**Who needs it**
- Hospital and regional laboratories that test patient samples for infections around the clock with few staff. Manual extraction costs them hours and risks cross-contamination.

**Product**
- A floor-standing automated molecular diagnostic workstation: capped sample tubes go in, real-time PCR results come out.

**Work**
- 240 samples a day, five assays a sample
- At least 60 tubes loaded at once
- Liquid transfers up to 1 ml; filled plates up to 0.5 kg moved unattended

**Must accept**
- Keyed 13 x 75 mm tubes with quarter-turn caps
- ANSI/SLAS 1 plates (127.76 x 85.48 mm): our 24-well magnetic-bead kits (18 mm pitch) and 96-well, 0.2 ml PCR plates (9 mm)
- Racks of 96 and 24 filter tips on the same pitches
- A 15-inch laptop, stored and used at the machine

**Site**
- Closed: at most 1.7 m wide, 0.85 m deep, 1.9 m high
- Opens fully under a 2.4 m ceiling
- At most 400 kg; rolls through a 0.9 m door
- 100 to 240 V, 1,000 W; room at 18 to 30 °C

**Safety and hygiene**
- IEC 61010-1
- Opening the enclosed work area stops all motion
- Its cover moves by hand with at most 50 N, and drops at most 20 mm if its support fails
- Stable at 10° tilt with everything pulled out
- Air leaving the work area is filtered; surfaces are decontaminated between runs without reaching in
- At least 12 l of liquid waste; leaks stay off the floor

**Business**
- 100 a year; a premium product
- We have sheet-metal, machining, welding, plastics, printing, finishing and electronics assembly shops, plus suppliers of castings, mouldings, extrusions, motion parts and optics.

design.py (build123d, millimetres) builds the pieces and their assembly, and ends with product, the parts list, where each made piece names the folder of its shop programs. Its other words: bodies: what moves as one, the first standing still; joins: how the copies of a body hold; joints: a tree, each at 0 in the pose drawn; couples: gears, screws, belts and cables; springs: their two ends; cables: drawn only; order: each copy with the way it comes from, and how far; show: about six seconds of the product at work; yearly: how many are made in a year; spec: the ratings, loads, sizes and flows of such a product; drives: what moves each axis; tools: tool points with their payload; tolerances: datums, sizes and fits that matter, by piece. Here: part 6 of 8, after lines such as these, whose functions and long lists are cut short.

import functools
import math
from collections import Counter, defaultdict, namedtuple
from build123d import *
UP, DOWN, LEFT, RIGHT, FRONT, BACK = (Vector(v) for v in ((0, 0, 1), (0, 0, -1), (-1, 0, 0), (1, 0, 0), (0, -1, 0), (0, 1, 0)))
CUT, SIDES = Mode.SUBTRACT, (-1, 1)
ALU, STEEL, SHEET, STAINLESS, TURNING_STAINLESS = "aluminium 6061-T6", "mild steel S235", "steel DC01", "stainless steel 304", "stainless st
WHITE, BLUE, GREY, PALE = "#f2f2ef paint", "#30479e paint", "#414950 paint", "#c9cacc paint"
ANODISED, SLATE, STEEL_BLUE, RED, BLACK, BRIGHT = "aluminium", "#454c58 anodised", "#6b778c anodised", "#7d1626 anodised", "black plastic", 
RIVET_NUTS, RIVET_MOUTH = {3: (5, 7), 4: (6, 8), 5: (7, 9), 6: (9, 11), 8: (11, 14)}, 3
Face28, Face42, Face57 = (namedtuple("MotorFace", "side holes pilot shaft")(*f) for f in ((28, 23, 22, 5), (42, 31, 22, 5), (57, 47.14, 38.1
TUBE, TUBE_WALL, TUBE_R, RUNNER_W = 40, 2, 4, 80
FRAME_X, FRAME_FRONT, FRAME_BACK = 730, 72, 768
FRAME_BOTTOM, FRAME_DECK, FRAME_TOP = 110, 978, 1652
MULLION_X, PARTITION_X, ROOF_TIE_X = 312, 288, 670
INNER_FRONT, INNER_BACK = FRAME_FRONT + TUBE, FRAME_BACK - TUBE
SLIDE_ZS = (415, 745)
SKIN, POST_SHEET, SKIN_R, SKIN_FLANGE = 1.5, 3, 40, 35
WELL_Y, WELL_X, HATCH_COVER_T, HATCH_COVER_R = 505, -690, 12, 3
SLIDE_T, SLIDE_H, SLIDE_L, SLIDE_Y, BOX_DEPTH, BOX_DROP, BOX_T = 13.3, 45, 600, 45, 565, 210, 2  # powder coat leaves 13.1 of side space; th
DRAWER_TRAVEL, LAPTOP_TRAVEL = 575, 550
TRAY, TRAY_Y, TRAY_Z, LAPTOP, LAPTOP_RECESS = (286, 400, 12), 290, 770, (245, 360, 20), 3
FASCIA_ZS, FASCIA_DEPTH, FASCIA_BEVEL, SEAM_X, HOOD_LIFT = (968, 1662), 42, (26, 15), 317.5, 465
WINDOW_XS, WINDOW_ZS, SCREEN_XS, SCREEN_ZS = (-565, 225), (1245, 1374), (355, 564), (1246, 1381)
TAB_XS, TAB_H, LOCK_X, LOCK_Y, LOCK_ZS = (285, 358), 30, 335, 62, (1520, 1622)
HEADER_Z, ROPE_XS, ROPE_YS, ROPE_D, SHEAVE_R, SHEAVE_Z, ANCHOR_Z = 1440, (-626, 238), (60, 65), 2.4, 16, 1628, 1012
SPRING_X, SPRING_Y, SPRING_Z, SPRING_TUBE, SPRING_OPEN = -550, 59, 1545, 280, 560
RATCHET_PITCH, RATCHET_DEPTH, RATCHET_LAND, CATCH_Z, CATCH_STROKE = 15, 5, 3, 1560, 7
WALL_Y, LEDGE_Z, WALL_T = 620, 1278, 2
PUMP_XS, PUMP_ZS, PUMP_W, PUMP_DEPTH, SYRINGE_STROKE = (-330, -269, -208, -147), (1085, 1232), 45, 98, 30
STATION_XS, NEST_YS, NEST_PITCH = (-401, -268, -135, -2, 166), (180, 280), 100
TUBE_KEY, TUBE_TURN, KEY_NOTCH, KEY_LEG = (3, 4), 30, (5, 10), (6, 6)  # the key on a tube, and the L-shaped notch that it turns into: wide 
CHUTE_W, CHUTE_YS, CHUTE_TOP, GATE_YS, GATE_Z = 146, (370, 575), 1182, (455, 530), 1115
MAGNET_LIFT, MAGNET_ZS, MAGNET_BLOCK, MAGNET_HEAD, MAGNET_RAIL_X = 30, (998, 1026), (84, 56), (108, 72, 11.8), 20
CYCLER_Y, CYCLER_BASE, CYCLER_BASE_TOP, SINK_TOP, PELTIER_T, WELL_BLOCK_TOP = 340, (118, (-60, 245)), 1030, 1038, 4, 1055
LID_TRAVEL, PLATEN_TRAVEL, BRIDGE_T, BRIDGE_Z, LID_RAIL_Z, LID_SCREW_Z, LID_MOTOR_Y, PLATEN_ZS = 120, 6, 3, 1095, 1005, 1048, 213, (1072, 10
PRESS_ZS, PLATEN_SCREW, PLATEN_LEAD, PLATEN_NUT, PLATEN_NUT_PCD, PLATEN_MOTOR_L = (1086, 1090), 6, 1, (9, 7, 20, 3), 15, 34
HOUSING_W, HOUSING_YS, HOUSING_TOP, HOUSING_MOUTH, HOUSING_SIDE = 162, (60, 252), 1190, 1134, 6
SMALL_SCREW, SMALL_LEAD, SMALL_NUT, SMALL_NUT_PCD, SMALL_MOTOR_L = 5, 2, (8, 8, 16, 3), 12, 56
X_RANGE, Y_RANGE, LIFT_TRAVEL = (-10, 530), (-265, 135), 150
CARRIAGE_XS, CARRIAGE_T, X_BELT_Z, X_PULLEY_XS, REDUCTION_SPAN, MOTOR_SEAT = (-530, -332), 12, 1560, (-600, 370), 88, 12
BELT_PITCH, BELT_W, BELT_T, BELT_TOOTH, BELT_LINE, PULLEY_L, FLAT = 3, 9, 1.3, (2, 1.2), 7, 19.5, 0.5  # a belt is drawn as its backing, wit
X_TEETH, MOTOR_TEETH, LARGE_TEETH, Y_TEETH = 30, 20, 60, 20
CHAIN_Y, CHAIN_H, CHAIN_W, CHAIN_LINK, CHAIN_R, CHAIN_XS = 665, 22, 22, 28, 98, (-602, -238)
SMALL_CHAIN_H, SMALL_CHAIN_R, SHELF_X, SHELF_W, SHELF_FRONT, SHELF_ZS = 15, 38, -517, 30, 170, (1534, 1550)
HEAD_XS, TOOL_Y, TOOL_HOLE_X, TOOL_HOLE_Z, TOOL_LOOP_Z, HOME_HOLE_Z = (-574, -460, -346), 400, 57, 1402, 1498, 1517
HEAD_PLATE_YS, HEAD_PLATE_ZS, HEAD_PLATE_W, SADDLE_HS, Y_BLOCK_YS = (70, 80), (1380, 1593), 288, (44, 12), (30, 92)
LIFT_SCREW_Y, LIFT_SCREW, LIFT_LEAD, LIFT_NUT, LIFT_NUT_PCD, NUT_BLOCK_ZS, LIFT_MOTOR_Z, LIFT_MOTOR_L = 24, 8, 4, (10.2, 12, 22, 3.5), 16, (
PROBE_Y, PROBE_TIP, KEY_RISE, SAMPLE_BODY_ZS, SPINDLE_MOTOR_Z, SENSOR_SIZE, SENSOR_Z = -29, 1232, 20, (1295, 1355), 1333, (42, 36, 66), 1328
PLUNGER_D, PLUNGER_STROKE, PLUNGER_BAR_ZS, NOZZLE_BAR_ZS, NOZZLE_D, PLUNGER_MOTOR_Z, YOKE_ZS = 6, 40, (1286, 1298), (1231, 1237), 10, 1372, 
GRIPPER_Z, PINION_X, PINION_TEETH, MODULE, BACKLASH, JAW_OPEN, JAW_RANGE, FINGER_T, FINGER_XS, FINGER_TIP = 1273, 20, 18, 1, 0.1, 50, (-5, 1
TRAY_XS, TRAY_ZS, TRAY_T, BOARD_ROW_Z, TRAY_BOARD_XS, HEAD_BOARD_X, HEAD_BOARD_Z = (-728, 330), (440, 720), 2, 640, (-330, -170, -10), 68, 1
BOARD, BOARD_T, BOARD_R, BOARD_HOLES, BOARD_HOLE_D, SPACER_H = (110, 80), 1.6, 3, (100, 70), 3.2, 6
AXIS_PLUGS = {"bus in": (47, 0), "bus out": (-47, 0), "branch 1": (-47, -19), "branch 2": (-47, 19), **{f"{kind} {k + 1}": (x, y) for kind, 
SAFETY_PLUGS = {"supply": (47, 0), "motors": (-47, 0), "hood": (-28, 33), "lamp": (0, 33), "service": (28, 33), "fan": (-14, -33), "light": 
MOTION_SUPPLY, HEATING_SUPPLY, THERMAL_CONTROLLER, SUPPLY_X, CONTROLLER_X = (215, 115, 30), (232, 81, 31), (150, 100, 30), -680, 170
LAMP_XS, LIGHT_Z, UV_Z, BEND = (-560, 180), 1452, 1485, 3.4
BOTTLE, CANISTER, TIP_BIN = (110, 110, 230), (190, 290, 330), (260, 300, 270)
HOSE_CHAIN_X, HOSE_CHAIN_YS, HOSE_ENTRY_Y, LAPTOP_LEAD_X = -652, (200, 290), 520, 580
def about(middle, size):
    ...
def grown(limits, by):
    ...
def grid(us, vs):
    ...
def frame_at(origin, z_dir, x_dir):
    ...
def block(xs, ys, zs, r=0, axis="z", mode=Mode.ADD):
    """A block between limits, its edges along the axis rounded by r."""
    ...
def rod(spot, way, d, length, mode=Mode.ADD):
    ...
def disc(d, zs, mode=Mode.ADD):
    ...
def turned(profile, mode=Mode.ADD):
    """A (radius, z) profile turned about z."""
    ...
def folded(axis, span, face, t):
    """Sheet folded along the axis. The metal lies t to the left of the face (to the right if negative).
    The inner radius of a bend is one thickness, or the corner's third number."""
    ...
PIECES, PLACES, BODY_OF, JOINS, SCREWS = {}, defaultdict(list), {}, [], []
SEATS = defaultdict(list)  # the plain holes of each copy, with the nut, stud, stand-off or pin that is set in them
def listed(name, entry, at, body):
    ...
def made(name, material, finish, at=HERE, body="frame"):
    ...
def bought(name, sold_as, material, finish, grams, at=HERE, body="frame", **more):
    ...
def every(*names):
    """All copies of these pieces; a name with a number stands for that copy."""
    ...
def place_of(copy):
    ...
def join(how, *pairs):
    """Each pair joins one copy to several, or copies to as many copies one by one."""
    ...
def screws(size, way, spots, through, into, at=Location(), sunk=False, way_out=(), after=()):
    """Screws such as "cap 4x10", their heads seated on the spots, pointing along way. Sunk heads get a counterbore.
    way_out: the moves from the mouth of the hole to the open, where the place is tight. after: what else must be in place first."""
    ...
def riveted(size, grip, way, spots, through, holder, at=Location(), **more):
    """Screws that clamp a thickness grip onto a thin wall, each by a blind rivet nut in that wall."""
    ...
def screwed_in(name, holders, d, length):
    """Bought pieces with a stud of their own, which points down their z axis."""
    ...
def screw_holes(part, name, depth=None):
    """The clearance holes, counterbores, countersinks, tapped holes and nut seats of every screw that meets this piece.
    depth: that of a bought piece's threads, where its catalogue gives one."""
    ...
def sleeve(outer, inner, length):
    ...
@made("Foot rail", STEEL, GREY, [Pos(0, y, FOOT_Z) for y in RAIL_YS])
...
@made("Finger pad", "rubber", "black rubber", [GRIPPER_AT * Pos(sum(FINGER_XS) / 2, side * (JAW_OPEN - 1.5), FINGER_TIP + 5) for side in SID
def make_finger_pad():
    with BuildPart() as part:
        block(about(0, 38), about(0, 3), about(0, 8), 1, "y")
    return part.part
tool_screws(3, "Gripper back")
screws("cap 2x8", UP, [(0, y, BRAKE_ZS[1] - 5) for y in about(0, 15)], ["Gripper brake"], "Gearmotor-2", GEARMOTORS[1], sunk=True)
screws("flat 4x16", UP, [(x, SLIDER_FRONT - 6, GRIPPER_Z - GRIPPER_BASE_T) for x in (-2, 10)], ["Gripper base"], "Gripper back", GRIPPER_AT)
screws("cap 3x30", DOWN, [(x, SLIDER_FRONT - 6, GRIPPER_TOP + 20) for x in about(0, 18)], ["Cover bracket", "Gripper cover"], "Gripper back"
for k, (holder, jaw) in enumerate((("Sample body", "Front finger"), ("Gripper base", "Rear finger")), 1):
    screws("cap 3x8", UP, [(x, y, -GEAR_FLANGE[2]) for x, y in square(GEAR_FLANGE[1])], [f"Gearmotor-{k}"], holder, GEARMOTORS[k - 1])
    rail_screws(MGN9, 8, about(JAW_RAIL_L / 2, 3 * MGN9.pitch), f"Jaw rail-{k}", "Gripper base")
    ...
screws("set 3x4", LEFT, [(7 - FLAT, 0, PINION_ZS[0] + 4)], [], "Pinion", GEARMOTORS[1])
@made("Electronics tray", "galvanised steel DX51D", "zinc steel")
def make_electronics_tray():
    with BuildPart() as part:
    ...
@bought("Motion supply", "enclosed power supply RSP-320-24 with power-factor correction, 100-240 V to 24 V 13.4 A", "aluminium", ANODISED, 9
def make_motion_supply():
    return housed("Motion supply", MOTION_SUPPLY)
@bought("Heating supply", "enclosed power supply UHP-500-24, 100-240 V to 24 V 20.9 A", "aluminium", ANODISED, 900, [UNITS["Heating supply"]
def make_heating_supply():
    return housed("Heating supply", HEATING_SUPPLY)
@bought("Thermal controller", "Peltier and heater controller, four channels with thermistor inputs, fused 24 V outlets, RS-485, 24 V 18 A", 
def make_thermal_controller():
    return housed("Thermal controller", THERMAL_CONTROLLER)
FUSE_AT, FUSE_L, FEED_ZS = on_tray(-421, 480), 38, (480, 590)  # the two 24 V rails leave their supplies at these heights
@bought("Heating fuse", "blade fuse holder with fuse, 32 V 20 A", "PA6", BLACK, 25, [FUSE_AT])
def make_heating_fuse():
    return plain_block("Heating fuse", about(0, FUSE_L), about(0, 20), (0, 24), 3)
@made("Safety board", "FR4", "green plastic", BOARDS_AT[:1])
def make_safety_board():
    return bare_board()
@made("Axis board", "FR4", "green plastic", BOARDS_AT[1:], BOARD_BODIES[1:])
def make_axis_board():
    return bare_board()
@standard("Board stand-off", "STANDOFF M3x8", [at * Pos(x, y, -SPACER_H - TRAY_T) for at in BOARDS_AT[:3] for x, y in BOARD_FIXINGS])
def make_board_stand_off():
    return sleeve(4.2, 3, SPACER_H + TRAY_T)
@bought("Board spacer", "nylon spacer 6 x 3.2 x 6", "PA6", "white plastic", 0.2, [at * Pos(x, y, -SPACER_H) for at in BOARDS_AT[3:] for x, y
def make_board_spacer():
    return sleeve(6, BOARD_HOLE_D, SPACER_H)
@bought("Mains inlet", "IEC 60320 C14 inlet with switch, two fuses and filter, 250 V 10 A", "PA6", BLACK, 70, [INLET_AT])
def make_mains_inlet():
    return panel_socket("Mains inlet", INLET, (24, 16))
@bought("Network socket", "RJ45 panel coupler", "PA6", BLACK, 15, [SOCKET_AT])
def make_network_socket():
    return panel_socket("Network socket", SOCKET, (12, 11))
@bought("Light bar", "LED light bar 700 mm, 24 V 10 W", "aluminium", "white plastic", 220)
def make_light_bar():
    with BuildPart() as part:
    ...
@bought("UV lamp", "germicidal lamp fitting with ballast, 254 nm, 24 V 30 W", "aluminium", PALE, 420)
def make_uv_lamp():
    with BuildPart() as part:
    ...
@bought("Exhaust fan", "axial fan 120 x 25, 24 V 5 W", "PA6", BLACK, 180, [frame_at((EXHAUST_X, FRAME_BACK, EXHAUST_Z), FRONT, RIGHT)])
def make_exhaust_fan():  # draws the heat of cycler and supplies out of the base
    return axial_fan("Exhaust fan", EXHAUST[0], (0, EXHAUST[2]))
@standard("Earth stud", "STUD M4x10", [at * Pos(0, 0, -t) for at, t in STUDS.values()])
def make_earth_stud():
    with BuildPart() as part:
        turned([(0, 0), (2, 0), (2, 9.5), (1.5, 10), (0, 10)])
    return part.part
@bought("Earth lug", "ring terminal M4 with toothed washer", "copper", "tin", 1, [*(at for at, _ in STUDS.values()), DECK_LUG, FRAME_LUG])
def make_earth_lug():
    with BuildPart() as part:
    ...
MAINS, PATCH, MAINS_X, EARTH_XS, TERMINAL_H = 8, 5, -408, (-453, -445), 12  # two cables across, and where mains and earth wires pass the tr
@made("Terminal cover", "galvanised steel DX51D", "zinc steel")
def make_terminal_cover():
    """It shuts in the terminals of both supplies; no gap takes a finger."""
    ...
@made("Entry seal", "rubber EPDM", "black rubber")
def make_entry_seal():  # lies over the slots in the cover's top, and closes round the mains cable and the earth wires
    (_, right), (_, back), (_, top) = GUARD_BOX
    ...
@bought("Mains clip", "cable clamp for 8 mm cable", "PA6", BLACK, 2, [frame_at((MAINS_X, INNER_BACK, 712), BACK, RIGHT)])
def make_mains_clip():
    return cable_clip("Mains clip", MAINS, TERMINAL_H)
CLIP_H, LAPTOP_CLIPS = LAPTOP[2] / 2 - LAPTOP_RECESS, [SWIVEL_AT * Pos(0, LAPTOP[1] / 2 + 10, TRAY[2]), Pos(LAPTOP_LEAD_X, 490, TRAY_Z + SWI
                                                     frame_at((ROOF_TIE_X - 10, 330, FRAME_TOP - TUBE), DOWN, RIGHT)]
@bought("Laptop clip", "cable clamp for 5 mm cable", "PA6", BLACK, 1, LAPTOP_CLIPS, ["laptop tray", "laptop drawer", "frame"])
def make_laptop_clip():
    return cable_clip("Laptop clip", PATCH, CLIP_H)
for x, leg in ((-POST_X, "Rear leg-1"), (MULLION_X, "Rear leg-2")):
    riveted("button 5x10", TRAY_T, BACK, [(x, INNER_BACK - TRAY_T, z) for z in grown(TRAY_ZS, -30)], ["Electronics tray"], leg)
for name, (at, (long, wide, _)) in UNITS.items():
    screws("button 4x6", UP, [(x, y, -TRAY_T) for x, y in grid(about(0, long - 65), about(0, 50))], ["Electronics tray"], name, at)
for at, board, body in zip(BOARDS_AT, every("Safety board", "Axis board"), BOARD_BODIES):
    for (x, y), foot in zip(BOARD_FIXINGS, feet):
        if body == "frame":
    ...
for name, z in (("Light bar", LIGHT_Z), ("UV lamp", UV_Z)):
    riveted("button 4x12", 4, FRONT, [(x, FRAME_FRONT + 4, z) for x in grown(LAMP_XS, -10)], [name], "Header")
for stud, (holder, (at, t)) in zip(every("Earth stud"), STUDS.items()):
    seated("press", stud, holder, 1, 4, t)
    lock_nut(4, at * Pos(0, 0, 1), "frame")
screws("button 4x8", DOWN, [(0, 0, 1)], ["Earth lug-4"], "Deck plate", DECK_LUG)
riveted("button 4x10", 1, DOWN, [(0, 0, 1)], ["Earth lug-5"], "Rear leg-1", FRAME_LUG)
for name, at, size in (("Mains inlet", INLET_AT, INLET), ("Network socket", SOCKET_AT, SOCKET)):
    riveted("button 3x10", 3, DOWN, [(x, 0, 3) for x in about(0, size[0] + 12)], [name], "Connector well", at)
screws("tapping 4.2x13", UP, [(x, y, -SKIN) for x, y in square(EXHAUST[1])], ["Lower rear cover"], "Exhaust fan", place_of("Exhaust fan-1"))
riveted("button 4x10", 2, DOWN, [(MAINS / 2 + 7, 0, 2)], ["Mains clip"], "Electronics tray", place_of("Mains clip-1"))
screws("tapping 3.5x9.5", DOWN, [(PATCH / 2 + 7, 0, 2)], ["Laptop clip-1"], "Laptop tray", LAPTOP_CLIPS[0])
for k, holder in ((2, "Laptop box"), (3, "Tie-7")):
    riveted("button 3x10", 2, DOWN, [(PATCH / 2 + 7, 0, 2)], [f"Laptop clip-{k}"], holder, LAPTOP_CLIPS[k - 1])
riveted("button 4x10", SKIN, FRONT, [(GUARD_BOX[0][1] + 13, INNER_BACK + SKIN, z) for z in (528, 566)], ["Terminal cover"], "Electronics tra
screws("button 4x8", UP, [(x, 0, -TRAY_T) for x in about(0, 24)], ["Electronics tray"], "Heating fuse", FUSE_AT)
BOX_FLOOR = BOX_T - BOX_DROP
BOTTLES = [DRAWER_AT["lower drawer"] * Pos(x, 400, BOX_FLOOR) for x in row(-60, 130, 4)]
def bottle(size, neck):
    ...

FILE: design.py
@bought("Reagent bottle", "square bottle 2 l", "HDPE", "white plastic", 170, BOTTLES, "lower drawer", prop=True)
def make_reagent_bottle():
    return bottle(BOTTLE, 48)


LANCE_HEAD = (48, 14)


@bought("Suction lance", "suction lance with float switch for a 2 l bottle", "PP", BLACK, 40, [at * Pos(0, 0, BOTTLE[2]) for at in BOTTLES], "lower drawer")
def make_suction_lance():
    foot = 6 - BOTTLE[2]
    with BuildPart() as part:
        disc(LANCE_HEAD[0], (0, LANCE_HEAD[1]))
        disc(LANCE_HEAD[0] - 10.4, (-15, 0))
        disc(8, (foot, 0))
        disc(24, (foot + 12, foot + 32))
        disc(2, (foot, LANCE_HEAD[1]), CUT)
    return part.part


CANISTER_AT, TIP_BIN_AT = DRAWER_AT["bottle drawer"] * Pos(0, 280, BOX_FLOOR), Pos(CHUTE_X, 448, SLIDE_ZS[1] + BOX_FLOOR)


@bought("Waste canister", "wide-mouth canister 15 l", "HDPE", "white plastic", 750, [CANISTER_AT], "bottle drawer", prop=True)
def make_waste_canister():
    return bottle(CANISTER, 100)


# Six buffers locate the canister within 1. As the drawer shuts, its mouth slides under the seal of a fixed lid, which carries the drain's valve and has an eye for the level sensor.
PILE_H, CANISTER_LID, SPOUT_X, SPOUT_FLANGE_X, SENSOR_EYE, VALVE_H = 6, (112, 12), 16, -21, (11, 7), 52
CANISTER_LID_AT = CANISTER_AT * Pos(0, 0, CANISTER[2] + PILE_H + CANISTER_LID[1])


@made("Spout bracket", SHEET, PALE)
def make_spout_bracket():
    (x, y, z), top, web = CANISTER_LID_AT.position + (SPOUT_FLANGE_X - POST_SHEET, 0, POST_SHEET), SLIDE_ZS[1] - TUBE / 2, MULLION_X + 18
    with BuildPart() as part:
        folded("y", about(y, 60), [(web - 34, top), (web, top), (web, z), (x, z), (x, z + 24)], -POST_SHEET)
        screw_holes(part, "Spout bracket")
    return part.part


@made("Canister lid", "PVC", "grey plastic", [CANISTER_LID_AT])
def make_canister_lid():
    across, thick = CANISTER_LID
    with BuildPart() as part:
        disc(across, (-thick, 0))
        rod((SPOUT_FLANGE_X + SENSOR_EYE[1], 0, 0), DOWN, SENSOR_EYE[0], thick, CUT)
        screw_holes(part, "Canister lid")
    return part.part


@made("Canister seal", "foam", "black rubber", [CANISTER_AT * Pos(0, 0, CANISTER[2])])
def make_canister_seal():  # EPDM foam with a flocked face, on which the rim slides
    return sleeve(CANISTER_LID[0] - 2, 80, PILE_H)


@bought("Drain valve", "isolating solenoid valve, shut without current, 0 to 1 bar, bore 5, spout M8, barb for 8 mm hose, 24 V 3 W", "PP", BLACK, 70, [CANISTER_LID_AT * Pos(SPOUT_X, 0, 0)])
def make_drain_valve():  # it opens only while the sensor sees a canister with room, so nothing drips with the drawer out; drawn open
    with BuildPart() as part:
        turned([(2.5, -16), (4, -16), (4, 0), (13, 0), (13, 36), (3.5, 36), (3.5, VALVE_H - 6), (4.2, VALVE_H - 6), (3.2, VALVE_H), (2.5, VALVE_H)])
    return part.part


@bought("Tip bin", "waste bin 20 l with slotted lid", "PP", "#e3c21c plastic", 700, [TIP_BIN_AT], "upper drawer", prop=True)
def make_tip_bin():
    wide, deep, high = TIP_BIN
    with BuildPart() as part:
        block(about(0, wide), about(0, deep), (0, high), 20)
        block(about(0, wide - 4), about(0, deep - 4), (2, high - 2), 18, mode=CUT)
        block(about(0, CHUTE_W + 4), (-90, 122), (high - 2, high), 8, mode=CUT)
    return part.part


BIN_STOPS = grid(about(0, 160), [-TIP_BIN[1] / 2 - 7]) + grid(about(0, TIP_BIN[0] + 14), [75])


@bought("Box plug", "blanking plug for a 5 mm hole", "rubber EPDM", "black rubber", 0.2, [TIP_BIN_AT * Pos(x, y, SLIDE_ZS[0] - SLIDE_ZS[1]) for x, y in BIN_STOPS], "lower drawer")
def make_box_plug():  # closes the reagent drawer's floor where the tip drawer's carries the bin's stops
    with BuildPart() as part:
        disc(8, (0, 1))
        disc(RIVET_NUTS[3][0], (-BOX_T - 1, 0))
    return part.part


DUCTS = [Pos(CHUTE_X, sum(CHUTE_YS) / 2, 0) * Rot(0, 0, turn) for turn in (0, 180)]
DUCT_HALVES, DUCT_FOOT = [(high - low) / 2 + 1 for low, high in CHUTE_WINDOW], TIP_BIN_AT.position.Z + TIP_BIN[2] + PILE_H + SKIN
DUCT_FLANGE = (about(0, 176), (-128, 110))


@made("Duct half", STAINLESS, BRIGHT, DUCTS)
def make_duct_half():  # the two lead the used tips from the deck down to the bin's lid
    x, y = DUCT_HALVES
    with BuildPart() as part:
        folded("z", (DUCT_FOOT, FRAME_DECK - 4), [(-x, y - 0.3), (-x, -y), (x + SKIN, -y)], -SKIN)
        folded("x", about(0, 2 * x - 10), [(-y, FRAME_DECK - 20), (-y, FRAME_DECK), (-y - 22, FRAME_DECK)], SKIN)
        screw_holes(part, "Duct half")
    return part.part


@made("Duct flange", STAINLESS, BRIGHT, DUCTS[:1])
def make_duct_flange():  # covers the slot in the bin's lid
    (x, y), zs = DUCT_HALVES, (DUCT_FOOT - SKIN, DUCT_FOOT)
    with BuildPart() as part:
        block(*DUCT_FLANGE, zs, 3)
        block(about(0, 2 * x), about(0, 2 * y), zs, SKIN, mode=CUT)
        rod((0, -y - SKIN - SENSOR_EYE[1], DUCT_FOOT), DOWN, SENSOR_EYE[0], SKIN, CUT)
    return part.part


@made("Bin seal", "felt", "black rubber", DUCTS[:1])
def make_bin_seal():  # the bin's lid slides under it as the drawer shuts
    zs = (DUCT_FOOT - SKIN - PILE_H, DUCT_FOOT - SKIN)
    with BuildPart() as part:
        block(*DUCT_FLANGE, zs, 3)
        block(*(grown(limits, -10) for limits in DUCT_FLANGE), zs, 3, mode=CUT)
    return part.part


LEVEL_SENSORS = [CANISTER_LID_AT * frame_at((SPOUT_FLANGE_X, 0, 10), RIGHT, BACK), DUCTS[0] * frame_at((0, -DUCT_HALVES[1] - SKIN, DUCT_FOOT + 10), FRONT, RIGHT)]


@bought("Level sensor", "ultrasonic level sensor 20 to 400 mm, 24 V", "PA6", BLACK, 15, LEVEL_SENSORS)
def make_level_sensor():  # looks down into canister or bin; if that is full or its drawer is out, the run pauses
    with BuildPart() as part:
        block(about(0, 32), about(0, 20), (0, 14), 2)
        rod((0, -10, SENSOR_EYE[1]), BACK, SENSOR_EYE[0] - 1, 1, CUT)
        screw_holes(part, "Level sensor")
    return part.part


screwed_in("Drain valve", every("Canister lid"), 8, 16)
screws("button 4x12", DOWN, [(SPOUT_FLANGE_X - 20, y, POST_SHEET) for y in about(0, 40)], ["Spout bracket"], "Canister lid", CANISTER_LID_AT)
join("glue", ("Canister seal", "Canister lid"), ("Bin seal", "Duct flange"))
join("press", ("Box plug", "Wide box-1"))
join("weld", ("Duct half", "Duct flange"))  # TIG, as are the duct's two seams
riveted("button 5x12", POST_SHEET, UP, [(MULLION_X - 2, y, SLIDE_ZS[1] - TUBE / 2 - POST_SHEET) for y in about(CANISTER_AT.position.Y, 36)], ["Spout bracket"], "Middle runner-2")
for k, (size, t, wall) in enumerate((("button 3x10", POST_SHEET, "Spout bracket"), ("button 3x8", SKIN, "Duct half-1")), 1):
    screws(size, UP, [(x, 0, -t) for x in about(0, 24)], [wall], f"Level sensor-{k}", LEVEL_SENSORS[k - 1])
    screws("button 4x8", UP, [(x, -DUCT_HALVES[1] - 13, FRAME_DECK - SKIN) for x in about(0, 60)], [f"Duct half-{k}"], "Deck plate", DUCTS[k - 1])
for x, y in BIN_STOPS:  # with the box's back they locate the bin
    listed("Buffer", PIECES["Buffer"], [TIP_BIN_AT * Pos(x, y, 0)], "upper drawer")
    riveted("cap 3x14", 7, DOWN, [(x, y, 7)], every("Buffer")[-1:], "Wide box-2", TIP_BIN_AT, sunk=True)
for x, y in grid(about(0, 110), about(0, CANISTER[1] + 14)) + grid(about(0, CANISTER[0] + 14), [0]):
    listed("Buffer", PIECES["Buffer"], [CANISTER_AT * Pos(x, y, 0)], "bottle drawer")
    riveted("cap 3x14", 7, DOWN, [(x, y, 7)], every("Buffer")[-1:], "Bottle box", CANISTER_AT, sunk=True)
join("rests", ("Reagent bottle", "Wide box-1"), ("Suction lance", "Reagent bottle"), ("Waste canister", "Bottle box"), ("Tip bin", "Wide box-2"))


CABLES = []  # but for earth wires and leads of 2 and less, a cable holds all the cores of its load in one sheath
DUCT_Y, POWER, LEAD, SIGNAL, HOSE, EARTH = 690, 6, 4, 3, 3, "#7fb53a plastic"


def cable(d, *route, finish="black rubber", radius=None):
    """A cable along corners, which it rounds. It starts on the frame; a body's name in the route hands it over to that body."""
    body, corners = "frame", []
    for item in route:
        if isinstance(item, str):
            body = item
        else:
            corners.append((body, Vector(item)))
    legs = [b - a for (_, a), (_, b) in zip(corners, corners[1:])]
    through = [(*corners[0], legs[0])]
    for (body, corner), before, after in zip(corners[1:], legs, legs[1:]):
        reach = (radius or BEND * d) * math.tan(math.radians(before.get_angle(after)) / 2)
        through += [(body, corner - before.normalized() * reach, before), (body, corner + after.normalized() * reach, after)]
    through.append((*corners[-1], legs[-1]))
    through = [point for point, following in zip(through, through[1:]) if (following[1] - point[1]).length > 0.2] + through[-1:]
    CABLES.append({"d": d, "finish": finish, "through": [[body, [round(v, 2) for v in at], [round(v, 4) for v in way.normalized()]] for body, at, way in through]})


def spot(copy, *local):
    return (place_of(copy) * Pos(*local)).position

def plug(board, name, d, over=0):
    """From a plug on a board straight out, far enough for the bend."""
    at = spot(board, *{**AXIS_PLUGS, **SAFETY_PLUGS}[name], BOARD_T)
    return [at, at + BACK * (BEND * d + 1 + over)]


def to_duct(start, level):
    """From the tray up to its level in the duct under the deck."""
    x, y, _ = start[-1]
    return [*start, (x, y, level), (x, DUCT_Y, level)]


def rise(x, y, level, top):
    """Along the duct, then forward if need be, and up."""
    return [(x, DUCT_Y, level), *([(x, y, level)] if y != DUCT_Y else []), (x, y, top)]


def socket(motor, face, length):
    return spot(motor, face.side / 2 + 4, 0, 5.5 - length)

def through_chain(run, length, bend, radius, height, dy, dz=0):
    """Along a chain's fixed links and round its bend, dy beside and dz inside its middle line."""
    turn = [spot(bend, (radius - dz) * math.sin(a), dy, height / 2 + radius - (radius - dz) * math.cos(a)) for a in (math.pi * k / 12 for k in range(13))]
    return [spot(run, length, dy, height / 2 + dz), BODY_OF[bend], *turn]


def chain_way(dy, dz):
    """Up through the ledge, through the gantry's chain and out of its end."""
    way = through_chain("Chain run-1", CHAIN_XS[1] - CHAIN_XS[0], "Chain bend-1", CHAIN_R, CHAIN_H, dy, dz)
    return [(LEDGE_HOLE[0] - dz, CHAIN_Y + dy, way[0].Z), *way, "gantry", (CARRIAGE_XS[0], CHAIN_Y + dy, CHAIN_TOP - dz)]


def to_ledge(start, level, dy, dz):
    """From the tray through the deck and up behind the pump wall."""
    x, y = CABLE_HOLES["chain"]
    return [*to_duct(start, level), (x + 70, DUCT_Y, level), (x - dz, y + dy, level), (x - dz, y + dy, 1130), (LEDGE_HOLE[0] - dz, CHAIN_Y + dy, 1215)]


def small_chain_way(k, dy):
    end = ("Arm chain end-1", "Drawer chain end-1")[k - 1]
    return [*through_chain(f"Small chain run-{k}", SMALL_RUN_L, f"Small chain bend-{k}", SMALL_CHAIN_R, SMALL_CHAIN_H, dy), BODY_OF[end], spot(end, SMALL_END_L, dy, 0)]


SAFETY, (STATION_BOARD, GANTRY_BOARD, LIFT_BOARD, TOOL_BOARD) = "Safety board-1", every("Axis board")
TERMINAL_Y, (MOTION_END, HEATING_END) = INNER_BACK + TERMINAL_H, (SUPPLY_X + MOTION_SUPPLY[0], SUPPLY_X + HEATING_SUPPLY[0])
CONTROLLER_TOP, COMPUTER_FOOT = BOARD_ROW_Z + THERMAL_CONTROLLER[1] / 2, SCREEN_ZS[0] - 16

# Mains, earth and the two 24 V rails
INLET_BACK, (_, INLET_Y, INLET_Z) = WELL_X + INLET[2], INLET_AT.position  # its tabs take insulated receptacles under a boot
DRIP_X, DRIP_ZS = -525, (760, 878)  # under its gland the mains cable hangs in a drip loop, over the drip tray and clear of the electrics
cable(MAINS, (INLET_BACK, INLET_Y, INLET_Z), (*CABLE_HOLES["mains"], INLET_Z), (*CABLE_HOLES["mains"], DRIP_ZS[0]), *((DRIP_X, INLET_Y, z) for z in DRIP_ZS), (DRIP_X, TERMINAL_Y, DRIP_ZS[1]),
      (MAINS_X, TERMINAL_Y, DRIP_ZS[1]), (MAINS_X, TERMINAL_Y, 678), (MOTION_END, TERMINAL_Y, 678), finish="grey rubber")
cable(MAINS, (MOTION_END, TERMINAL_Y, 660), (-412, TERMINAL_Y, 660), (-412, TERMINAL_Y, 520), (HEATING_END, TERMINAL_Y, 520), finish="grey rubber")
cable(SIGNAL, (MOTION_END, TERMINAL_Y, 692), (EARTH_XS[0], TERMINAL_Y, 692), (EARTH_XS[0], TERMINAL_Y, 743), spot("Earth lug-1", 0, 35, 2), spot("Earth lug-1", 0, 14, 2), finish=EARTH)
x, y, z = spot("Earth lug-2", 0, 14, 2)
cable(SIGNAL, (INLET_BACK, INLET_Y, z), (INLET_BACK + 20, INLET_Y, z), (INLET_BACK + 20, INLET_Y, z + 28), (-665, INLET_Y, z + 28), (x, y + 25, z), (x, y, z), finish=EARTH)
x, y, z = spot("Earth lug-4", 0, 14, 2)
cable(SIGNAL, (INLET_BACK, INLET_Y, INLET_Z - 15), (x, INLET_Y, INLET_Z - 15), (x, y - 16, z), (x, y, z), finish=EARTH)
x, y, z = spot("Earth lug-5", 1.5, 14, 2)
cable(SIGNAL, (MOTION_END, TERMINAL_Y + 4, 685), (EARTH_XS[1], TERMINAL_Y + 4, 685), (EARTH_XS[1], TERMINAL_Y + 4, 755), (x, y, 755), (x, y, z), finish=EARTH)
cable(SIGNAL, spot("Earth lug-5", -1.5, 14, 2), spot("Earth lug-5", -1.5, 35, 2), spot("Earth lug-3", 0, 35, 2), spot("Earth lug-3", 0, 14, 2), finish=EARTH)
end, out = plug(SAFETY, "supply", POWER)
cable(POWER, (MOTION_END, TERMINAL_Y, FEED_ZS[1]), (out.X + 42, TERMINAL_Y, FEED_ZS[1]), out + RIGHT * 42, out, end, finish="red rubber")
cable(POWER, (HEATING_END, TERMINAL_Y, FEED_ZS[0]), spot("Heating fuse-1", FUSE_L / 2, 0, TERMINAL_H), finish="red rubber")
cable(POWER, spot("Heating fuse-1", -FUSE_L / 2, 0, TERMINAL_H), (CONTROLLER_X, TERMINAL_Y, FEED_ZS[0]), (CONTROLLER_X, TERMINAL_Y, CONTROLLER_TOP - THERMAL_CONTROLLER[1]), finish="red rubber")
# Power and RS-485 from board to board, and to the computer
cable(POWER, *plug(SAFETY, "motors", POWER), *plug(STATION_BOARD, "bus in", POWER)[::-1])
cable(POWER, *plug(STATION_BOARD, "bus out", POWER), *plug(GANTRY_BOARD, "bus in", POWER)[::-1])
end, out = plug(LIFT_BOARD, "bus in", POWER)
cable(POWER, *to_ledge(plug(GANTRY_BOARD, "bus out", POWER, 7), 790, 4, 0), *chain_way(4, 0), (-570, CHAIN_Y + 4, CHAIN_TOP), (-570, CHAIN_Y + 4, ARM_CHAIN_ZS[0]), (SHELF_X + 3, CHAIN_Y + 4, ARM_CHAIN_ZS[0]),
      *small_chain_way(1, 3), (SHELF_X + 3, out.Y, ARM_CHAIN_ZS[1]), (out.X, out.Y, 1590), out, end)
cable(POWER, "cross slide", *plug(LIFT_BOARD, "bus out", POWER), *plug(TOOL_BOARD, "bus in", POWER)[::-1])
cable(POWER, *to_duct(plug(SAFETY, "service", POWER), 805), *rise(450, DUCT_Y, 805, 1170), (450, 45, 1170), (450, 45, COMPUTER_FOOT))
start, out = plug(GANTRY_BOARD, "branch 1", SIGNAL)
cable(SIGNAL, start, out, (CONTROLLER_X - THERMAL_CONTROLLER[0] / 2, out.Y, out.Z), finish="grey rubber")
cable(PATCH, spot("Network socket-1", 0, 0, -SOCKET[2]), (*CABLE_HOLES["network"], SOCKET_AT.position.Z), (*CABLE_HOLES["network"], 925), (-490, DUCT_Y, 925),
      *rise(480, DUCT_Y, 925, 1150), (480, 45, 1150), (480, 45, COMPUTER_FOOT), finish="blue rubber")
# The laptop's cable hangs from the roof tie over the middle of its drawer's travel, and swings with it at an even length.
# In the drawer it runs round the swivel and under the tray, so that it stays out of sight as the tray turns.
(x, y, z), end = SWIVEL_AT.position, spot("Laptop-1", 0, LAPTOP[1] / 2, LAPTOP[2] / 2)
low, high, entry = spot("Laptop clip-2", 0, 0, CLIP_H), spot("Laptop clip-3", 0, 0, CLIP_H), LAPTOP_ENTRY.position
cable(PATCH, (510, 45, COMPUTER_FOOT), (510, 45, 1130), (510, 150, 1130), (high.X, 150, 1130), (high.X, 150, high.Z), high + BACK * 30, "laptop drawer", entry + BACK * 60, entry + FRONT * 40,
      low + BACK * 30, low + FRONT * 40, (x - 90, low.Y - 40, z - 25), (x - 90, y + 85, z - 25),
      "laptop tray", (x + 30, y + 85, z - 4), (x + 30, end.Y + 42, z - 4), (x, end.Y + 42, end.Z), end, finish="blue rubber")
# Lock, lamps, filter fan, reader and pumps
cable(LEAD, *to_duct(plug(SAFETY, "hood", LEAD), 815), *rise(420, DUCT_Y, 815, 1480), (420, 58, 1480), (LOCK_X, 58, 1480), (LOCK_X, 58, LOCK_ZS[0]))
x, _, z = spot("Stop button-1", 0, STOP_BOX[0] / 2, 0)  # its contacts lie in series with the lock's
cable(LEAD, (LOCK_X + 9, 52, LOCK_ZS[0]), (LOCK_X + 9, 52, 1465), (x, 52, 1465), (x, 52, z))


def over_liner(start, level, x, dy, dz, end_x):
    """From the tray up the bay, and through the grommet in the liner's head."""
    _, y, z = LAMP_HOLE.position + (0, dy, dz)
    return [*to_duct(start, level), *rise(x, 655, level, z), (x, y, z), (end_x, y, z)]


for name, level, x, dy, z in (("lamp", 822, 350, 2.2, UV_Z), ("light", 829, 344, -2.2, LIGHT_Z)):
    way = over_liner(plug(SAFETY, name, LEAD, 7 * (name == "light")), level, x, dy, -1.5, x - 120)
    cable(LEAD, *way, (*way[-1][:2], z), (x - 120, 81, z), (LAMP_XS[1] - 20, 81, z))
way, end = over_liner(plug(SAFETY, "hood", SIGNAL, 9), 818, 338, 0, 2.5, 242), spot("Catch body-1", CATCH_LEAD_X, FRAME_FRONT + 1, 0)
cable(SIGNAL, *way, (*way[-1][:2], end.Z), (242, 88, end.Z), (end.X, 88, end.Z), end)
cable(LEAD, *to_duct(plug(SAFETY, "fan", LEAD, 14), 836), *rise(380, DUCT_Y, 836, 1200), (380, FILTER_YS[1], 1200))
cable(LEAD, *to_duct(plug(SAFETY, "reader", LEAD, 7), 900), (-606, DUCT_Y, 900), (-606, 300, 900), (*CABLE_HOLES["reader"], 900), (*CABLE_HOLES["reader"], 1040), (CABLE_HOLES["reader"][0], READER_YS[1], 1040))
cable(5, *to_duct(plug(STATION_BOARD, "branch 2", 5), 843), *rise(*CABLE_HOLES["pumps"], 843, 1100), (PUMP_XS[0] - PUMP_W / 2, DUCT_Y, 1100))
for left, right in zip(PUMP_XS, PUMP_XS[1:]):
    cable(5, (left + PUMP_W / 2, DUCT_Y, 1100), (right - PUMP_W / 2, DUCT_Y, 1100))
# Gantry and cross slide
x, y, z = spot("Gantry motor-1", Face57.side / 2 + 6, 0, -67)
cable(POWER, *to_duct(plug(GANTRY_BOARD, "branch 2", POWER), 780), (540, DUCT_Y, 780), (540, DUCT_Y, 1300), (540, y, 1400), (540, y, z), (x, y, z))
x, y, z = spot("Arm motor-1", Face57.side / 2 + 6, 0, -67)
cable(POWER, *to_ledge(plug(STATION_BOARD, "branch 1", POWER, 7), 798, -2, 0), *chain_way(-2, 0), (-552, CHAIN_Y - 2, CHAIN_TOP), (-552, CHAIN_Y - 2, z - 20), (x, CHAIN_Y - 4, z - 20), (x, CHAIN_Y - 4, z), radius=19.5)
x, y, z = spot("Home sensor-4", -6, 0, 2.5)
cable(SIGNAL, *to_ledge(plug(GANTRY_BOARD, "sensor 2", SIGNAL, 10), 850, 0, 11), (-637, CHAIN_Y, 1330), (-637, y, 1400), (-637, y, z), (x, y, z), finish="grey rubber")
x, y, z = spot("Home sensor-5", 16, 0, 2.5)
cable(SIGNAL, *to_ledge(plug(GANTRY_BOARD, "sensor 3", SIGNAL, 10), 856, -6, 4), *chain_way(-6, 4), (-550, CHAIN_Y - 6, CHAIN_TOP - 4), (-550, CHAIN_Y - 6, z), (x, CHAIN_Y - 6, z), (x, y, z), finish="grey rubber")
# The straight runs of the three chains: as one grows, the other shrinks by as much
cable(CHAIN_H, (CHAIN_XS[1], CHAIN_Y, LEDGE_Z + CHAIN_H / 2), "gantry chain", spot("Chain bend-1", 0, 0, CHAIN_H / 2), finish=BLACK)
cable(CHAIN_H, "gantry chain", spot("Chain bend-1", 0, 0, CHAIN_TOP - LEDGE_Z), "gantry", (CHAIN_END_X, CHAIN_Y, CHAIN_TOP), finish=BLACK)
for k, fixed in enumerate(("gantry", "frame"), 1):
    way = small_chain_way(k, 0)
    cable(SMALL_CHAIN_H, fixed, *way[:3], finish=BLACK)
    cable(SMALL_CHAIN_H, way[1], *way[-3:], finish=BLACK)
# Lifts and tools
BEHIND_PLATE = TOOL_Y + HEAD_PLATE_YS[1] + 3
for k, x in enumerate(HEAD_XS, 1):
    end, (_, y, _) = socket(f"Lift motor-{k}", Face42, LIFT_MOTOR_L), plug(LIFT_BOARD, "motor 1", LEAD)[1]
    cable(LEAD, "cross slide", *plug(LIFT_BOARD, f"motor {4 - k}", LEAD), (x, y, 1522), (x, BEHIND_PLATE, 1546), (x, BEHIND_PLATE, end.Z), end)
    end = spot(f"Home sensor-{k}", -6, 0, 2.5)
    cable(SIGNAL, "cross slide", *plug(LIFT_BOARD, f"sensor {4 - k}", SIGNAL, 16), (end.X, y + 13, HOME_HOLE_Z), (end.X, end.Y, HOME_HOLE_Z), end, finish="grey rubber")


def tool_lead(name, d, side, dx, lift, *route):
    """Through the head plate, then in a loop that the lift draws out."""
    x, (start, out) = HEAD_XS[1] + side * TOOL_HOLE_X + dx, plug(TOOL_BOARD, name, d, 12)
    cable(d, "cross slide", start, out, (x, out.Y, TOOL_HOLE_Z), (x, TOOL_Y + 52, TOOL_HOLE_Z), (x, TOOL_Y + 52, TOOL_LOOP_Z), lift, *route)


x, y, z = spot("Gearmotor-1", 11, 0, -43)
tool_lead("motor 3", LEAD, -1, 0, "sample lift", (x + 38, y, TOOL_LOOP_Z), (x + 38, y, z), (x, y, z))
for k, side in enumerate(SIDES):
    x, y, z = HEAD_XS[0] + side * 26, TOOL_Y + SHOULDER_Y - 12, SENSOR_Z + SENSOR_SIZE[2] / 2
    tool_lead(f"sensor {3 - k}", SIGNAL, -1, side * 4.5, "sample lift", (HEAD_XS[0] + 45, y, TOOL_LOOP_Z), (x, y, 1440), (x, y, z))
x, y, z = spot("Home sensor-6", 16, 0, 2.5)
tool_lead("sensor 1", SIGNAL, -1, -8.5, "sample lift", (x + 35, y, TOOL_LOOP_Z), (x + 35, y, z), (x, y, z))
x, y, z = socket("Small motor-3", Face28, SMALL_MOTOR_L)
tool_lead("motor 2", LEAD, 1, 0, "pipettor lift", (x + 30, y, TOOL_LOOP_Z), (x + 30, y, z), (x, y, z))
(x, y, z), (start, out) = spot("Gripper brake-1", 8, 0, BRAKE_ZS[0]), plug(TOOL_BOARD, "motor 1", POWER)
cable(POWER, "cross slide", start, out, (-295, out.Y, out.Z), (-295, out.Y, 1400), (-295, y + 50, 1400), (-295, y + 50, 1510), "gripper lift", (-295, y, 1510), (x + 3, y, 1400), (x + 3, y, z + 14), (x, y, z))
# Magnet lift, heater and cycler
x, y, z = socket("Small motor-1", Face28, SMALL_MOTOR_L)
cable(LEAD, *to_duct(plug(STATION_BOARD, "motor 3", LEAD), 862), *rise(x, y + 40, 862, z), (x, y, z))


def into_cycler(side, start, dx, dz):
    """From the duct up through the deck behind the pump wall, and forward through the wall, by the left (-1) or right (1) grommets."""
    x, z = CABLE_HOLES[CYCLER_HOLES[side > 0]][0] + dx, CYCLER_HOLE_Z + dz
    return [*start, (x, DUCT_Y + dz, start[-1][2]), (x, DUCT_Y + dz, z), (x, CYCLER_BACK, z)]


def from_controller(x, level):
    return to_duct([(x, TERMINAL_Y, CONTROLLER_TOP)], level)


def lid_loop(side, x):
    """An S of slack in the housing, whose middle leg the lid draws out as it shuts."""
    outer, middle, z = STATION_XS[4] + side * 68, STATION_XS[4] + side * 40, socket("Platen motor-1", Face42, PLATEN_MOTOR_L).Z
    front, back = CYCLER_Y + HOUSING_YS[0] + 25, CYCLER_Y + HOUSING_YS[1] - 7
    return [(outer, CYCLER_BACK, z), (outer, front, z), (middle, front, z), "lid", (middle, back, z), (x, back, z)]


CYCLER_BACK, OPTICS_BACK = WALL_Y - 16, CYCLER_Y + HOUSING_YS[1] - 14
x, y, z = socket("Small motor-2", Face28, SMALL_MOTOR_L)
cable(LEAD, *into_cycler(1, to_duct(plug(STATION_BOARD, "motor 2", LEAD), 869), -8, 3), (x + 32, CYCLER_BACK, z + 20), (x, y, z + 20), (x, y, z))
end = socket("Platen motor-1", Face42, PLATEN_MOTOR_L)
cable(LEAD, *into_cycler(1, to_duct(plug(STATION_BOARD, "motor 1", LEAD), 876), 8, 3), *lid_loop(1, end.X), end)
x, y, z = spot("Platen heater-1", HEATER_LEAD[0], 38, PLATEN_ZS[1] + 3)  # four cores: two for heater and cut-out, two for the thermistor
cable(LEAD, *into_cycler(-1, from_controller(220, 888), -4, 7), *lid_loop(-1, x), (x, CYCLER_Y + HEATER_LEAD[1], end.Z), "platen", (x, CYCLER_Y + HEATER_LEAD[1], z), (x, y, z), finish="red rubber")
way = into_cycler(-1, from_controller(235, 883), 4, 6)
cable(LEAD, *way, (way[-1][0], CYCLER_BACK, 1160), (way[-1][0], OPTICS_BACK, 1160), finish="grey rubber")
way = into_cycler(1, [(465, 45, COMPUTER_FOOT), (465, 45, 1110), (465, DUCT_Y, 1110), (465, DUCT_Y, 912)], 0, 7)  # the fluorimeter's USB lead
cable(LEAD, *way, (way[-1][0], CYCLER_BACK, 1160), (way[-1][0], OPTICS_BACK, 1160), finish="blue rubber")
for k, side in enumerate(SIDES):
    cable(SIGNAL, *into_cycler(side, from_controller(170 + 8 * side, 895 + 4 * k), 3 * side, -6), spot(f"Peltier element-{2 * k + 2}", side * 16, 18, PELTIER_T / 2), finish="red rubber")
    for n, along in enumerate(SIDES, 1):
        start, end = spot(f"Peltier element-{2 * k + n}", side * 20, along * 12, PELTIER_T / 2), spot(f"Block cutout-{k + 1}", 0, along * 8, 0)
        cable(1.5, start, (end.X, start.Y, start.Z), end, finish="red rubber")
x, y, z = spot("Thermistor probe-1", 0, 0, 0)
hole, beside = spot("Cycler base-1", *PROBE_LEAD, 0), x - 66  # black silicone shuts the hole round the lead
cable(2.5, *from_controller(205, 878), *rise(beside, DUCT_Y, 878, 945), (beside, hole.Y, 945), (hole.X, hole.Y, 945), (hole.X, hole.Y, z), (x, hole.Y, z), (x, y, z), finish="grey rubber")
x, y, z = spot("Thermistor probe-2", 0, 0, 0)
cable(2.5, *into_cycler(-1, from_controller(195, 873), 5, -10), (x - 35, CYCLER_BACK - 20, z), (x - 35, y + 28, z), (x, y + 28, z), (x, y, z), finish="grey rubber")
for k, finish in enumerate(("red rubber", "black rubber")):
    x, y, z = spot("Sink fan-1", SINK_FAN[0] / 2, 14 - 3 * k, 12)
    cable(2, *from_controller(125 + 3 * k, z), (x + 20, DUCT_Y, z), (x + 20, y, z), (x, y, z), finish=finish)
    x, y, z = spot("Exhaust fan-1", -EXHAUST[0] / 2, -40 - 3 * k, 12)
    cable(2, *from_controller(150 + 3 * k, 771 - 3 * k), (x - 50 + 3 * k, DUCT_Y, 771 - 3 * k), (x - 50 + 3 * k, y, 771 - 3 * k), (x - 50 + 3 * k, y, z), (x, y, z), finish=finish)
x, y, z = spot("Fibre comb-1", BUNDLE_X, COMB_SPINE[1], BLOCK_FLOOR + BLOCK_FOOT + COMB_H / 2)
cable(BUNDLE_D, (x, y, z), (x, y + 20, z), (x - 10, CYCLER_Y + 228, z), (x - 10, CYCLER_Y + 228, OPTICS_Z))  # the fibre bundle
end = spot("Heater cartridge-1", 0, 0, 0)
cable(LEAD, *from_controller(110, 917), *rise(*CABLE_HOLES["heater"], 917, end.Z), end, finish="red rubber")
# Drain valve and level sensors
x, y, z = spot("Drain valve-1", 0, 13, 20)
cable(SIGNAL, *to_duct(plug(GANTRY_BOARD, "motor 1", SIGNAL, 10), 794), (388, DUCT_Y, 794), (388, DUCT_Y, z), (x, DUCT_Y, z), (x, y, z))
x, y, z = spot("Level sensor-1", 16, 0, 7)
cable(SIGNAL, *to_duct(plug(STATION_BOARD, "sensor 2", SIGNAL, 10), 786), (380, DUCT_Y, 786), (380, DUCT_Y, z), (x, DUCT_Y, z), (x, y, z), finish="grey rubber")
x, y, z = spot("Level sensor-2", -16, 0, 7)
cable(SIGNAL, *to_duct(plug(STATION_BOARD, "sensor 3", SIGNAL, 10), 810), (-100, DUCT_Y, 810), (-100, 620, z), (-100, y, z), (x, y, z), finish="grey rubber")


def to_bottles(x, dy):
    """Down to the drip tray, through the drawer's chain and into its box."""
    y, low, (_, entry, high) = CABLE_HOLES["hoses"][1] + dy, HOSE_CHAIN_Z + SMALL_CHAIN_H / 2, HOSE_ENTRY.position
    turn = [(-590 + dy, HOSE_CHAIN_YS[0] - 30 - dy, low), (HOSE_CHAIN_X - dy, HOSE_CHAIN_YS[0] - 30 - dy, low)]
    return [(x, y, low), (-590 + dy, y, low), *turn, *small_chain_way(2, dy), (HOSE_CHAIN_X - dy, entry - dy, high)]


def lance_side(k, side):
    return spot(f"Suction lance-{k}", side * LANCE_HEAD[0] / 2, 0, LANCE_HEAD[1] / 2)


(start, out), (x, y, z) = plug(STATION_BOARD, "sensor 1", SIGNAL), lance_side(1, -1)
way = to_bottles(out.X, 6)
cable(SIGNAL, start, out, (out.X, out.Y, 400), (*way[0][:2], 300), *way, (x - 50, *way[-1][1:]), (x - 50, way[-1][1], z), (x - 50, y, z), (x, y, z), finish="grey rubber")
for k in (1, 2, 3):
    cable(SIGNAL, "lower drawer", lance_side(k, 1), lance_side(k + 1, -1), finish="grey rubber")
# Hoses: each pump draws from its bottle; the first feeds the probe, the others fill the reservoir. The drain falls all the way to its valve.
(x, y, z), end = spot("Drain fitting-1", 0, 0, 28), spot("Drain valve-1", 0, 0, VALVE_H)
cable(8, (x, y, z), (x, y, 925), (x, 635, 915), (250, 635, 850), (250, 670, 700), (end.X, 670, 670), (end.X, end.Y, 640), end, finish="white plastic")
for k, x in enumerate(PUMP_XS):
    port, hole_x = (PUMP_Y - 11, VALVE_Z + 12.7), CABLE_HOLES["hoses"][0]
    cap, way = spot(f"Suction lance-{k + 1}", 0, 0, LANCE_HEAD[1]), to_bottles(hole_x, 3 - 3 * k)
    hole_y, (_, y, z) = way[0][1], way[-1]
    cable(HOSE, (x - 2, *port), (x - 2, port[0], HOSE_Z), (x - 2, hole_y, HOSE_Z), (hole_x, hole_y, HOSE_Z), *way, (cap.X, y, z), (cap.X, y, 485), (cap.X, cap.Y, 485), cap, finish="white plastic")
    outlet = [(x + 2, *port), (x + 2, port[0], HOSE_Z), (x + 2, CHAIN_Y - 6, HOSE_Z)]
    if k:
        end, down, across, low = spot(f"Hose fitting-{4 - k}", 0, 0, 12), x + 30, FILLER_HOLE[0] + 4 * (k - 2), FILLER_HOLE[1]
        cable(HOSE, *outlet, (down, CHAIN_Y - 6, HOSE_Z), (down, CHAIN_Y - 6, low), (across, WALL_Y + 24, low), (across, end.Y, low), (across, end.Y, end.Z + 14), end + UP * 14, end, finish="white plastic")
    else:
        end, (low, high), bight = spot("Probe fitting-1", 0, 0, FITTING_L), ARM_CHAIN_ZS, HEAD_XS[0] - 40
        sag = [(x - run, CHAIN_Y - 6, HOSE_Z - drop) for run, drop in ((50, 0), (110, 20), (230, 0))]  # a leak drips off inside the gutter, short of the mains
        cable(HOSE, *outlet, *sag, (LEDGE_HOLE[0] + 4, CHAIN_Y - 6, HOSE_Z), *chain_way(-6, -4), (-585, CHAIN_Y - 6, CHAIN_TOP + 4), (-585, CHAIN_Y - 10, low), (SHELF_X - 4, CHAIN_Y - 10, low), *small_chain_way(1, -4),
              (SHELF_X - 4, TOOL_Y + 94, high), (bight, TOOL_Y + 94, high), (bight, TOOL_Y + 40, high), (bight, TOOL_Y + 40, 1370), (bight, TOOL_Y + 10, 1370),
              "sample lift", (bight, TOOL_Y + 10, 1550), (end.X, end.Y, 1550), end, finish="white plastic")
# The hood's ropes: over the corner sheaves, round the gas spring's sheave and back to its lug
TOP, FEED, BACK_RUN, TURN_X = SHEAVE_Z + SHEAVE_R, SPRING_Z + SHEAVE_R, SPRING_Z - SHEAVE_R, SPRING_X + SPRING_OPEN + SHEAVE_R
SLANT = math.atan2(SHEAVES[2][0] - SHEAVES[0][0], SHEAVES[0][1] - SHEAVES[2][1])
ROPE_WAYS = ([(ROPE_XS[0] + 2 * SHEAVE_R, TOP), (ROPE_XS[0] + 2 * SHEAVE_R, FEED)],
             [(ROPE_XS[0], TOP), (ROPE_XS[0], SHEAVE_Z - SHEAVE_R * math.tan(SLANT / 2)), (SHEAVES[2][0] - SHEAVE_R * math.tan(math.pi / 4 - SLANT / 2), FEED)])
for x, y, way in zip(ROPE_XS, ROPE_YS, ROPE_WAYS):
    cable(ROPE_D, "hood", (x, y, ANCHOR_Z + HOOD_LIFT + 3.5), "frame", (x, y, TOP), *((u, y, v) for u, v in way), "balance", (TURN_X, y, FEED), (TURN_X, y, BACK_RUN),
          "frame", (SPRING_X + SPRING_TUBE, y, BACK_RUN), finish=BRIGHT, radius=SHEAVE_R)

# ---------------------------------------------------------------- joints, couples and drives

JOINTS, COUPLES, DRIVES = [], [], []


def joint(name, kind, on, at, axis, limits=None, **more):
    """The joint has the name of the body that it moves."""
    JOINTS.append({"name": name, "type": kind, "on": on, "moves": name, "at": tuple(Vector(at)), "axis": tuple(axis), **({"range": limits} if limits else {}), **more})


def spindle(name, on, copy, limits=None):
    """A hinge about the z axis of this copy."""
    joint(name, "hinge", on, spot(copy, 0, 0, 0), spot(copy, 0, 0, 1) - spot(copy, 0, 0, 0), limits)


def drive(name, fixed, moving, rated, peak, speed, **more):
    DRIVES.append({"joint": name, "by": [fixed, moving], "rated": rated, "peak": peak, "speed": speed, **more})


def screw_axis(name, on, axis, limits, guide, motor, rotor, nut, lead, *ratings, **more):
    """A slide that a lead-screw stepper moves."""
    joint(name, "slide", on, spot(guide, 0, 0, 4), axis, limits)
    spindle(BODY_OF[rotor], on, rotor)
    COUPLES.append({"follows": BODY_OF[rotor], "drive": name, "ratio": -round(360 / lead * Vector(JOINTS[-1]["axis"]).dot(axis)), "between": [rotor, nut], "unit": True})
    drive(name, motor, rotor, *ratings, **more)


def belt_couple(follows, driver, driven_wheel, driving_wheel, belt_name, **more):
    COUPLES.append({"follows": follows, "drive": driver, "between": every(driven_wheel, driving_wheel), "belt": f"{belt_name}-1", **more})


joint("hood", "slide", "frame", spot("Hood block-1", 0, 0, 4), UP, (-HOOD_LIFT, 0), after={"hood catch": CATCH_STROKE}, holds_by=every("Gas spring rod", "Gas spring tube"))
joint("hood catch", "slide", "frame", spot("Catch bolt-1", -BOLT_L / 2, sum(BOLT_YS) / 2, sum(BOLT_ZS) / 2), LEFT, (0, CATCH_STROKE))
drive("hood catch", "Catch body-1", "Catch bolt-1", 3, 5, 100)  # too weak to draw the bolt while the hood's weight lies on it
joint("balance", "slide", "frame", spot("Gas spring tube-1", SPRING_TUBE - 10, 0, 0), RIGHT, (-HOOD_LIFT / 2, 0))
COUPLES.append({"follows": "balance", "drive": "hood", "ratio": 0.5, "cable": True})
for k, name in enumerate(DRAWERS):
    joint(name, "slide", "frame", spot(f"Slide bar-{2 * k + 1}", 300, 0, 7), FRONT, (0, LAPTOP_TRAVEL if name == "laptop drawer" else DRAWER_TRAVEL))
joint("laptop tray", "hinge", "laptop drawer", SWIVEL_AT.position, UP, (0, 90), after={"laptop drawer": LAPTOP_TRAVEL}, holds_by=every("Swivel plate", "Swivel foot"))

joint("gantry", "slide", "frame", spot("Large block-1", 0, 0, 7), RIGHT, X_RANGE)
for name, copy in (("countershaft", "Countershaft-1"), ("gantry rotor", "Gantry rotor-1"), ("gantry idler", "Gantry idler-1")):
    spindle(name, "frame", copy)

belt_couple("countershaft", "gantry", "Gantry pulley", "Gantry clamp", "Gantry belt", ratio=360 / (X_TEETH * BELT_PITCH))
belt_couple("gantry rotor", "countershaft", "Motor pulley", "Large pulley", "Reduction belt")
belt_couple("gantry idler", "countershaft", "Gantry idler", "Gantry pulley", "Gantry belt")
drive("gantry", "Gantry motor-1", "Gantry rotor-1", 120, 220, 500)

joint("cross slide", "slide", "gantry", spot("Large block-5", 0, 0, 7), BACK, Y_RANGE)
spindle("arm rotor", "gantry", "Arm rotor-1")
spindle("arm idler", "gantry", "Arm idler-1")
belt_couple("arm rotor", "cross slide", "Arm pulley", "Arm clamp", "Arm belt", ratio=-360 / (Y_TEETH * BELT_PITCH))
belt_couple("arm idler", "arm rotor", "Arm idler", "Arm pulley", "Arm belt")
drive("cross slide", "Arm motor-1", "Arm rotor-1", 60, 110, 400)

for bend, led_by in (("Chain bend-1", "gantry"), ("Small chain bend-1", "cross slide"), ("Small chain bend-2", "lower drawer")):
    leader = next(j for j in JOINTS if j["name"] == led_by)
    joint(BODY_OF[bend], "slide", leader["on"], spot(bend, 0, 0, 1), leader["axis"], [limit / 2 for limit in leader["range"]], lifts_off=True)  # it only rests on the chain's floor
    COUPLES.append({"follows": BODY_OF[bend], "drive": led_by, "ratio": 0.5, "cable": True})

for k, name in enumerate(LIFTS, 1):
    screw_axis(name, "cross slide", UP, (-LIFT_TRAVEL, 0), f"Lift block-{k}", f"Lift motor-{k}", f"Lift screw-{k}", f"Lift nut-{k}", LIFT_LEAD, 100, 180, 150, brake=True)
screw_axis("magnet lift", "frame", UP, (0, MAGNET_LIFT), "Small block-1", "Small motor-1", "Magnet screw-1", "Small nut-1", SMALL_LEAD, 60, 110, 20)
screw_axis("lid", "frame", BACK, (-LID_TRAVEL, 0), "Lid block-1", "Small motor-2", "Lid screw-1", "Small nut-2", SMALL_LEAD, 60, 110, 30)
screw_axis("press", "lid", UP, (-PLATEN_TRAVEL, 0), "Guide pin-1", "Platen motor-1", "Platen screw-1", "Platen nut-1", PLATEN_LEAD, 320, 450, 5)
joint("platen", "slide", "press", spot("Shoulder screw-1", 0, 0, 6), UP, (0, PRESS_ZS[0] - PLATEN_ZS[1]), after={"press": -PLATEN_TRAVEL})
SPRINGS = [{"copy": copy, "from": ["platen", tuple(spot(copy, 0, 0, 0))], "to": ["press", tuple(spot(copy, 0, 0, PLATEN_SPRING.fitted))]} for copy in every("Platen spring")]
for k, name in enumerate(LIFTERS):
    joint(name, "slide", "frame", spot(f"Plate lifter-{k + 1}", 0, LIFTER_PIN_YS[0], LIFTER_Z + LIFTER[1] / 2), UP, (SILL_TOP - LIFTER_Z, 0))
    SPRINGS += [{"copy": copy, "from": ["frame", tuple(spot(copy, 0, 0, 0))], "to": [name, tuple(spot(copy, 0, 0, LIFTER_SPRING.fitted))]} for copy in every("Lifter spring")[2 * k:2 * k + 2]]
screw_axis("plungers", "pipettor lift", UP, (-PLUNGER_STROKE, 0), "Small block-2", "Small motor-3", "Plunger screw-1", "Small nut-3", SMALL_LEAD, 60, 110, 30)

spindle("cap spindle", "sample lift", "Gearmotor shaft-1")
drive("cap spindle", "Gearmotor-1", "Gearmotor shaft-1", 1, 1.5, 600)
JAW_RATIO = math.radians(PITCH_R)
joint("pinion", "hinge", "gripper lift", GEARMOTORS[1].position, UP, [int(limit / JAW_RATIO) for limit in JAW_RANGE])
drive("pinion", "Gearmotor-2", "Gearmotor shaft-2", 1, 1.5, 190, brake=True)
for k, (name, axis) in enumerate(zip(JAW_NAMES, (BACK, FRONT)), 1):
    joint(name, "slide", "gripper lift", spot(f"Jaw block-{k}", 0, 0, 4), axis, JAW_RANGE)
    COUPLES.append({"follows": name, "drive": "pinion", "ratio": JAW_RATIO, "between": [f"Jaw-{k}", "Pinion-1"]})
for k in (1, 2, 3, 4):
    joint(f"syringe {k}", "slide", "frame", spot(f"Pump plunger-{k}", 0, -14, BARREL_ZS[0]), UP, (-SYRINGE_STROKE, 0))
    drive(f"syringe {k}", f"Pump body-{k}", f"Pump plunger-{k}", 60, 68, 25)

# ---------------------------------------------------------------- order of assembly

Step = namedtuple("Step", "entries copies")


def put(names, way=None, travel=60, **more):
    """One step; the way it comes from is a direction, or a list of moves from its place outward."""
    how = {} if way is None else {"path": [tuple(move) for move in way]} if isinstance(way, list) else {"from": tuple(way), "travel": travel}
    copies = every(*names.split(", "))
    return Step([{"put": copies, **how, **more}], copies)


def group(name, steps, way=None, travel=60):
    """Built aside, then put on as one."""
    inner, (entry,) = sequence(steps), put("Beam", way, travel).entries
    return Step([{"group": name, "steps": inner.entries}, {**entry, "put": [f"@{name}"]}], inner.copies)


def sequence(steps, singly=False):
    """The steps, each followed by the screws whose pieces are then all there. Inside the cabinet they go in singly."""
    entries, there = [], []
    for step in steps:
        entries += step.entries
        there += step.copies
        ready = defaultdict(list)
        for s in SCREWS:
            if s.copies and s.copies[0] not in there and all(copy in there for copy in (*s.through, s.into, *s.after)):
                moves = [-s.way * (s.length + (16 if s.sunk else 4)), *s.way_out]
                ready[tuple(tuple(round(v, 3) for v in move) for move in moves)] += s.copies
        for path, copies in ready.items():
            entries += [{"put": some, "path": path} for some in ([[copy] for copy in copies] if singly else [copies])]
            there += copies
    return Step(entries, there)


def numbered(names, *numbers):
    return ", ".join(f"{name}-{k}" for name in names.split(", ") for k in numbers)


def fitted(*holders):
    """The rivet nuts, studs, stand-offs and pins of these pieces, one by one."""
    return [put(s.copy, [s.way * -(s.depth + 12)]) for holder in every(*holders) for s in SEATS[holder] if s.copy]


def earthed(k, way):
    return [put(f"Earth lug-{k}", way, 15), put(f"Lock nut M4-{k}", way, 15)]


def bossed(shell, bosses):
    return [put(shell), put(bosses, BACK, 70), put(", ".join(INSERTS[copy] for copy in every(bosses)), BACK, 20)]


def keyed(k, way):
    """A key into its seat, and its pulley over it."""
    return [put(f"Shaft key-{k}", [Plane(place_of(KEYED[k - 1])).y_dir * 4, way * 40]), put(KEYED[k - 1], way, 30)]


def lift_steps(k, tool):
    """The tool goes onto its slider before that goes onto its blocks."""
    return [put(f"Lift rail-{k}, {numbered('Lift block', k, k + 3)}", FRONT), put(f"Lift foot-{k}", FRONT), put(f"Home sensor-{k}", FRONT),
            group(f"lift drive {k}", [put(numbered("Lift motor, Lift screw", k)), put(f"Lift motor plate-{k}", DOWN, 200),
                                      group(f"lift nut unit {k}", [put(f"Nut block-{k}"), put(f"Lift nut-{k}", UP, 20)], DOWN, 190),
                                      put(f"Slider-{k}", BACK), *fitted(f"Slider-{k}"), tool], FRONT, 100)]


def rack_steps(k):
    tubes = [put(numbered("Sample tube, Sample cap", n), UP, 80, turn={"at": tuple(at.position), "axis": tuple(UP), "angle": -TUBE_TURN})
             for n, ((rack, _), at) in enumerate(zip(LOADED, TUBES_AT), 1) if rack == k]
    return [put(f"Sample rack-{k}"), put(f"Rack knob-{k}", FRONT, 20), put(f"Rack magnet-{k}", BACK, 10), *tubes]


def drawer(name, steps):
    return group(f"{name} unit", steps, FRONT, 700)
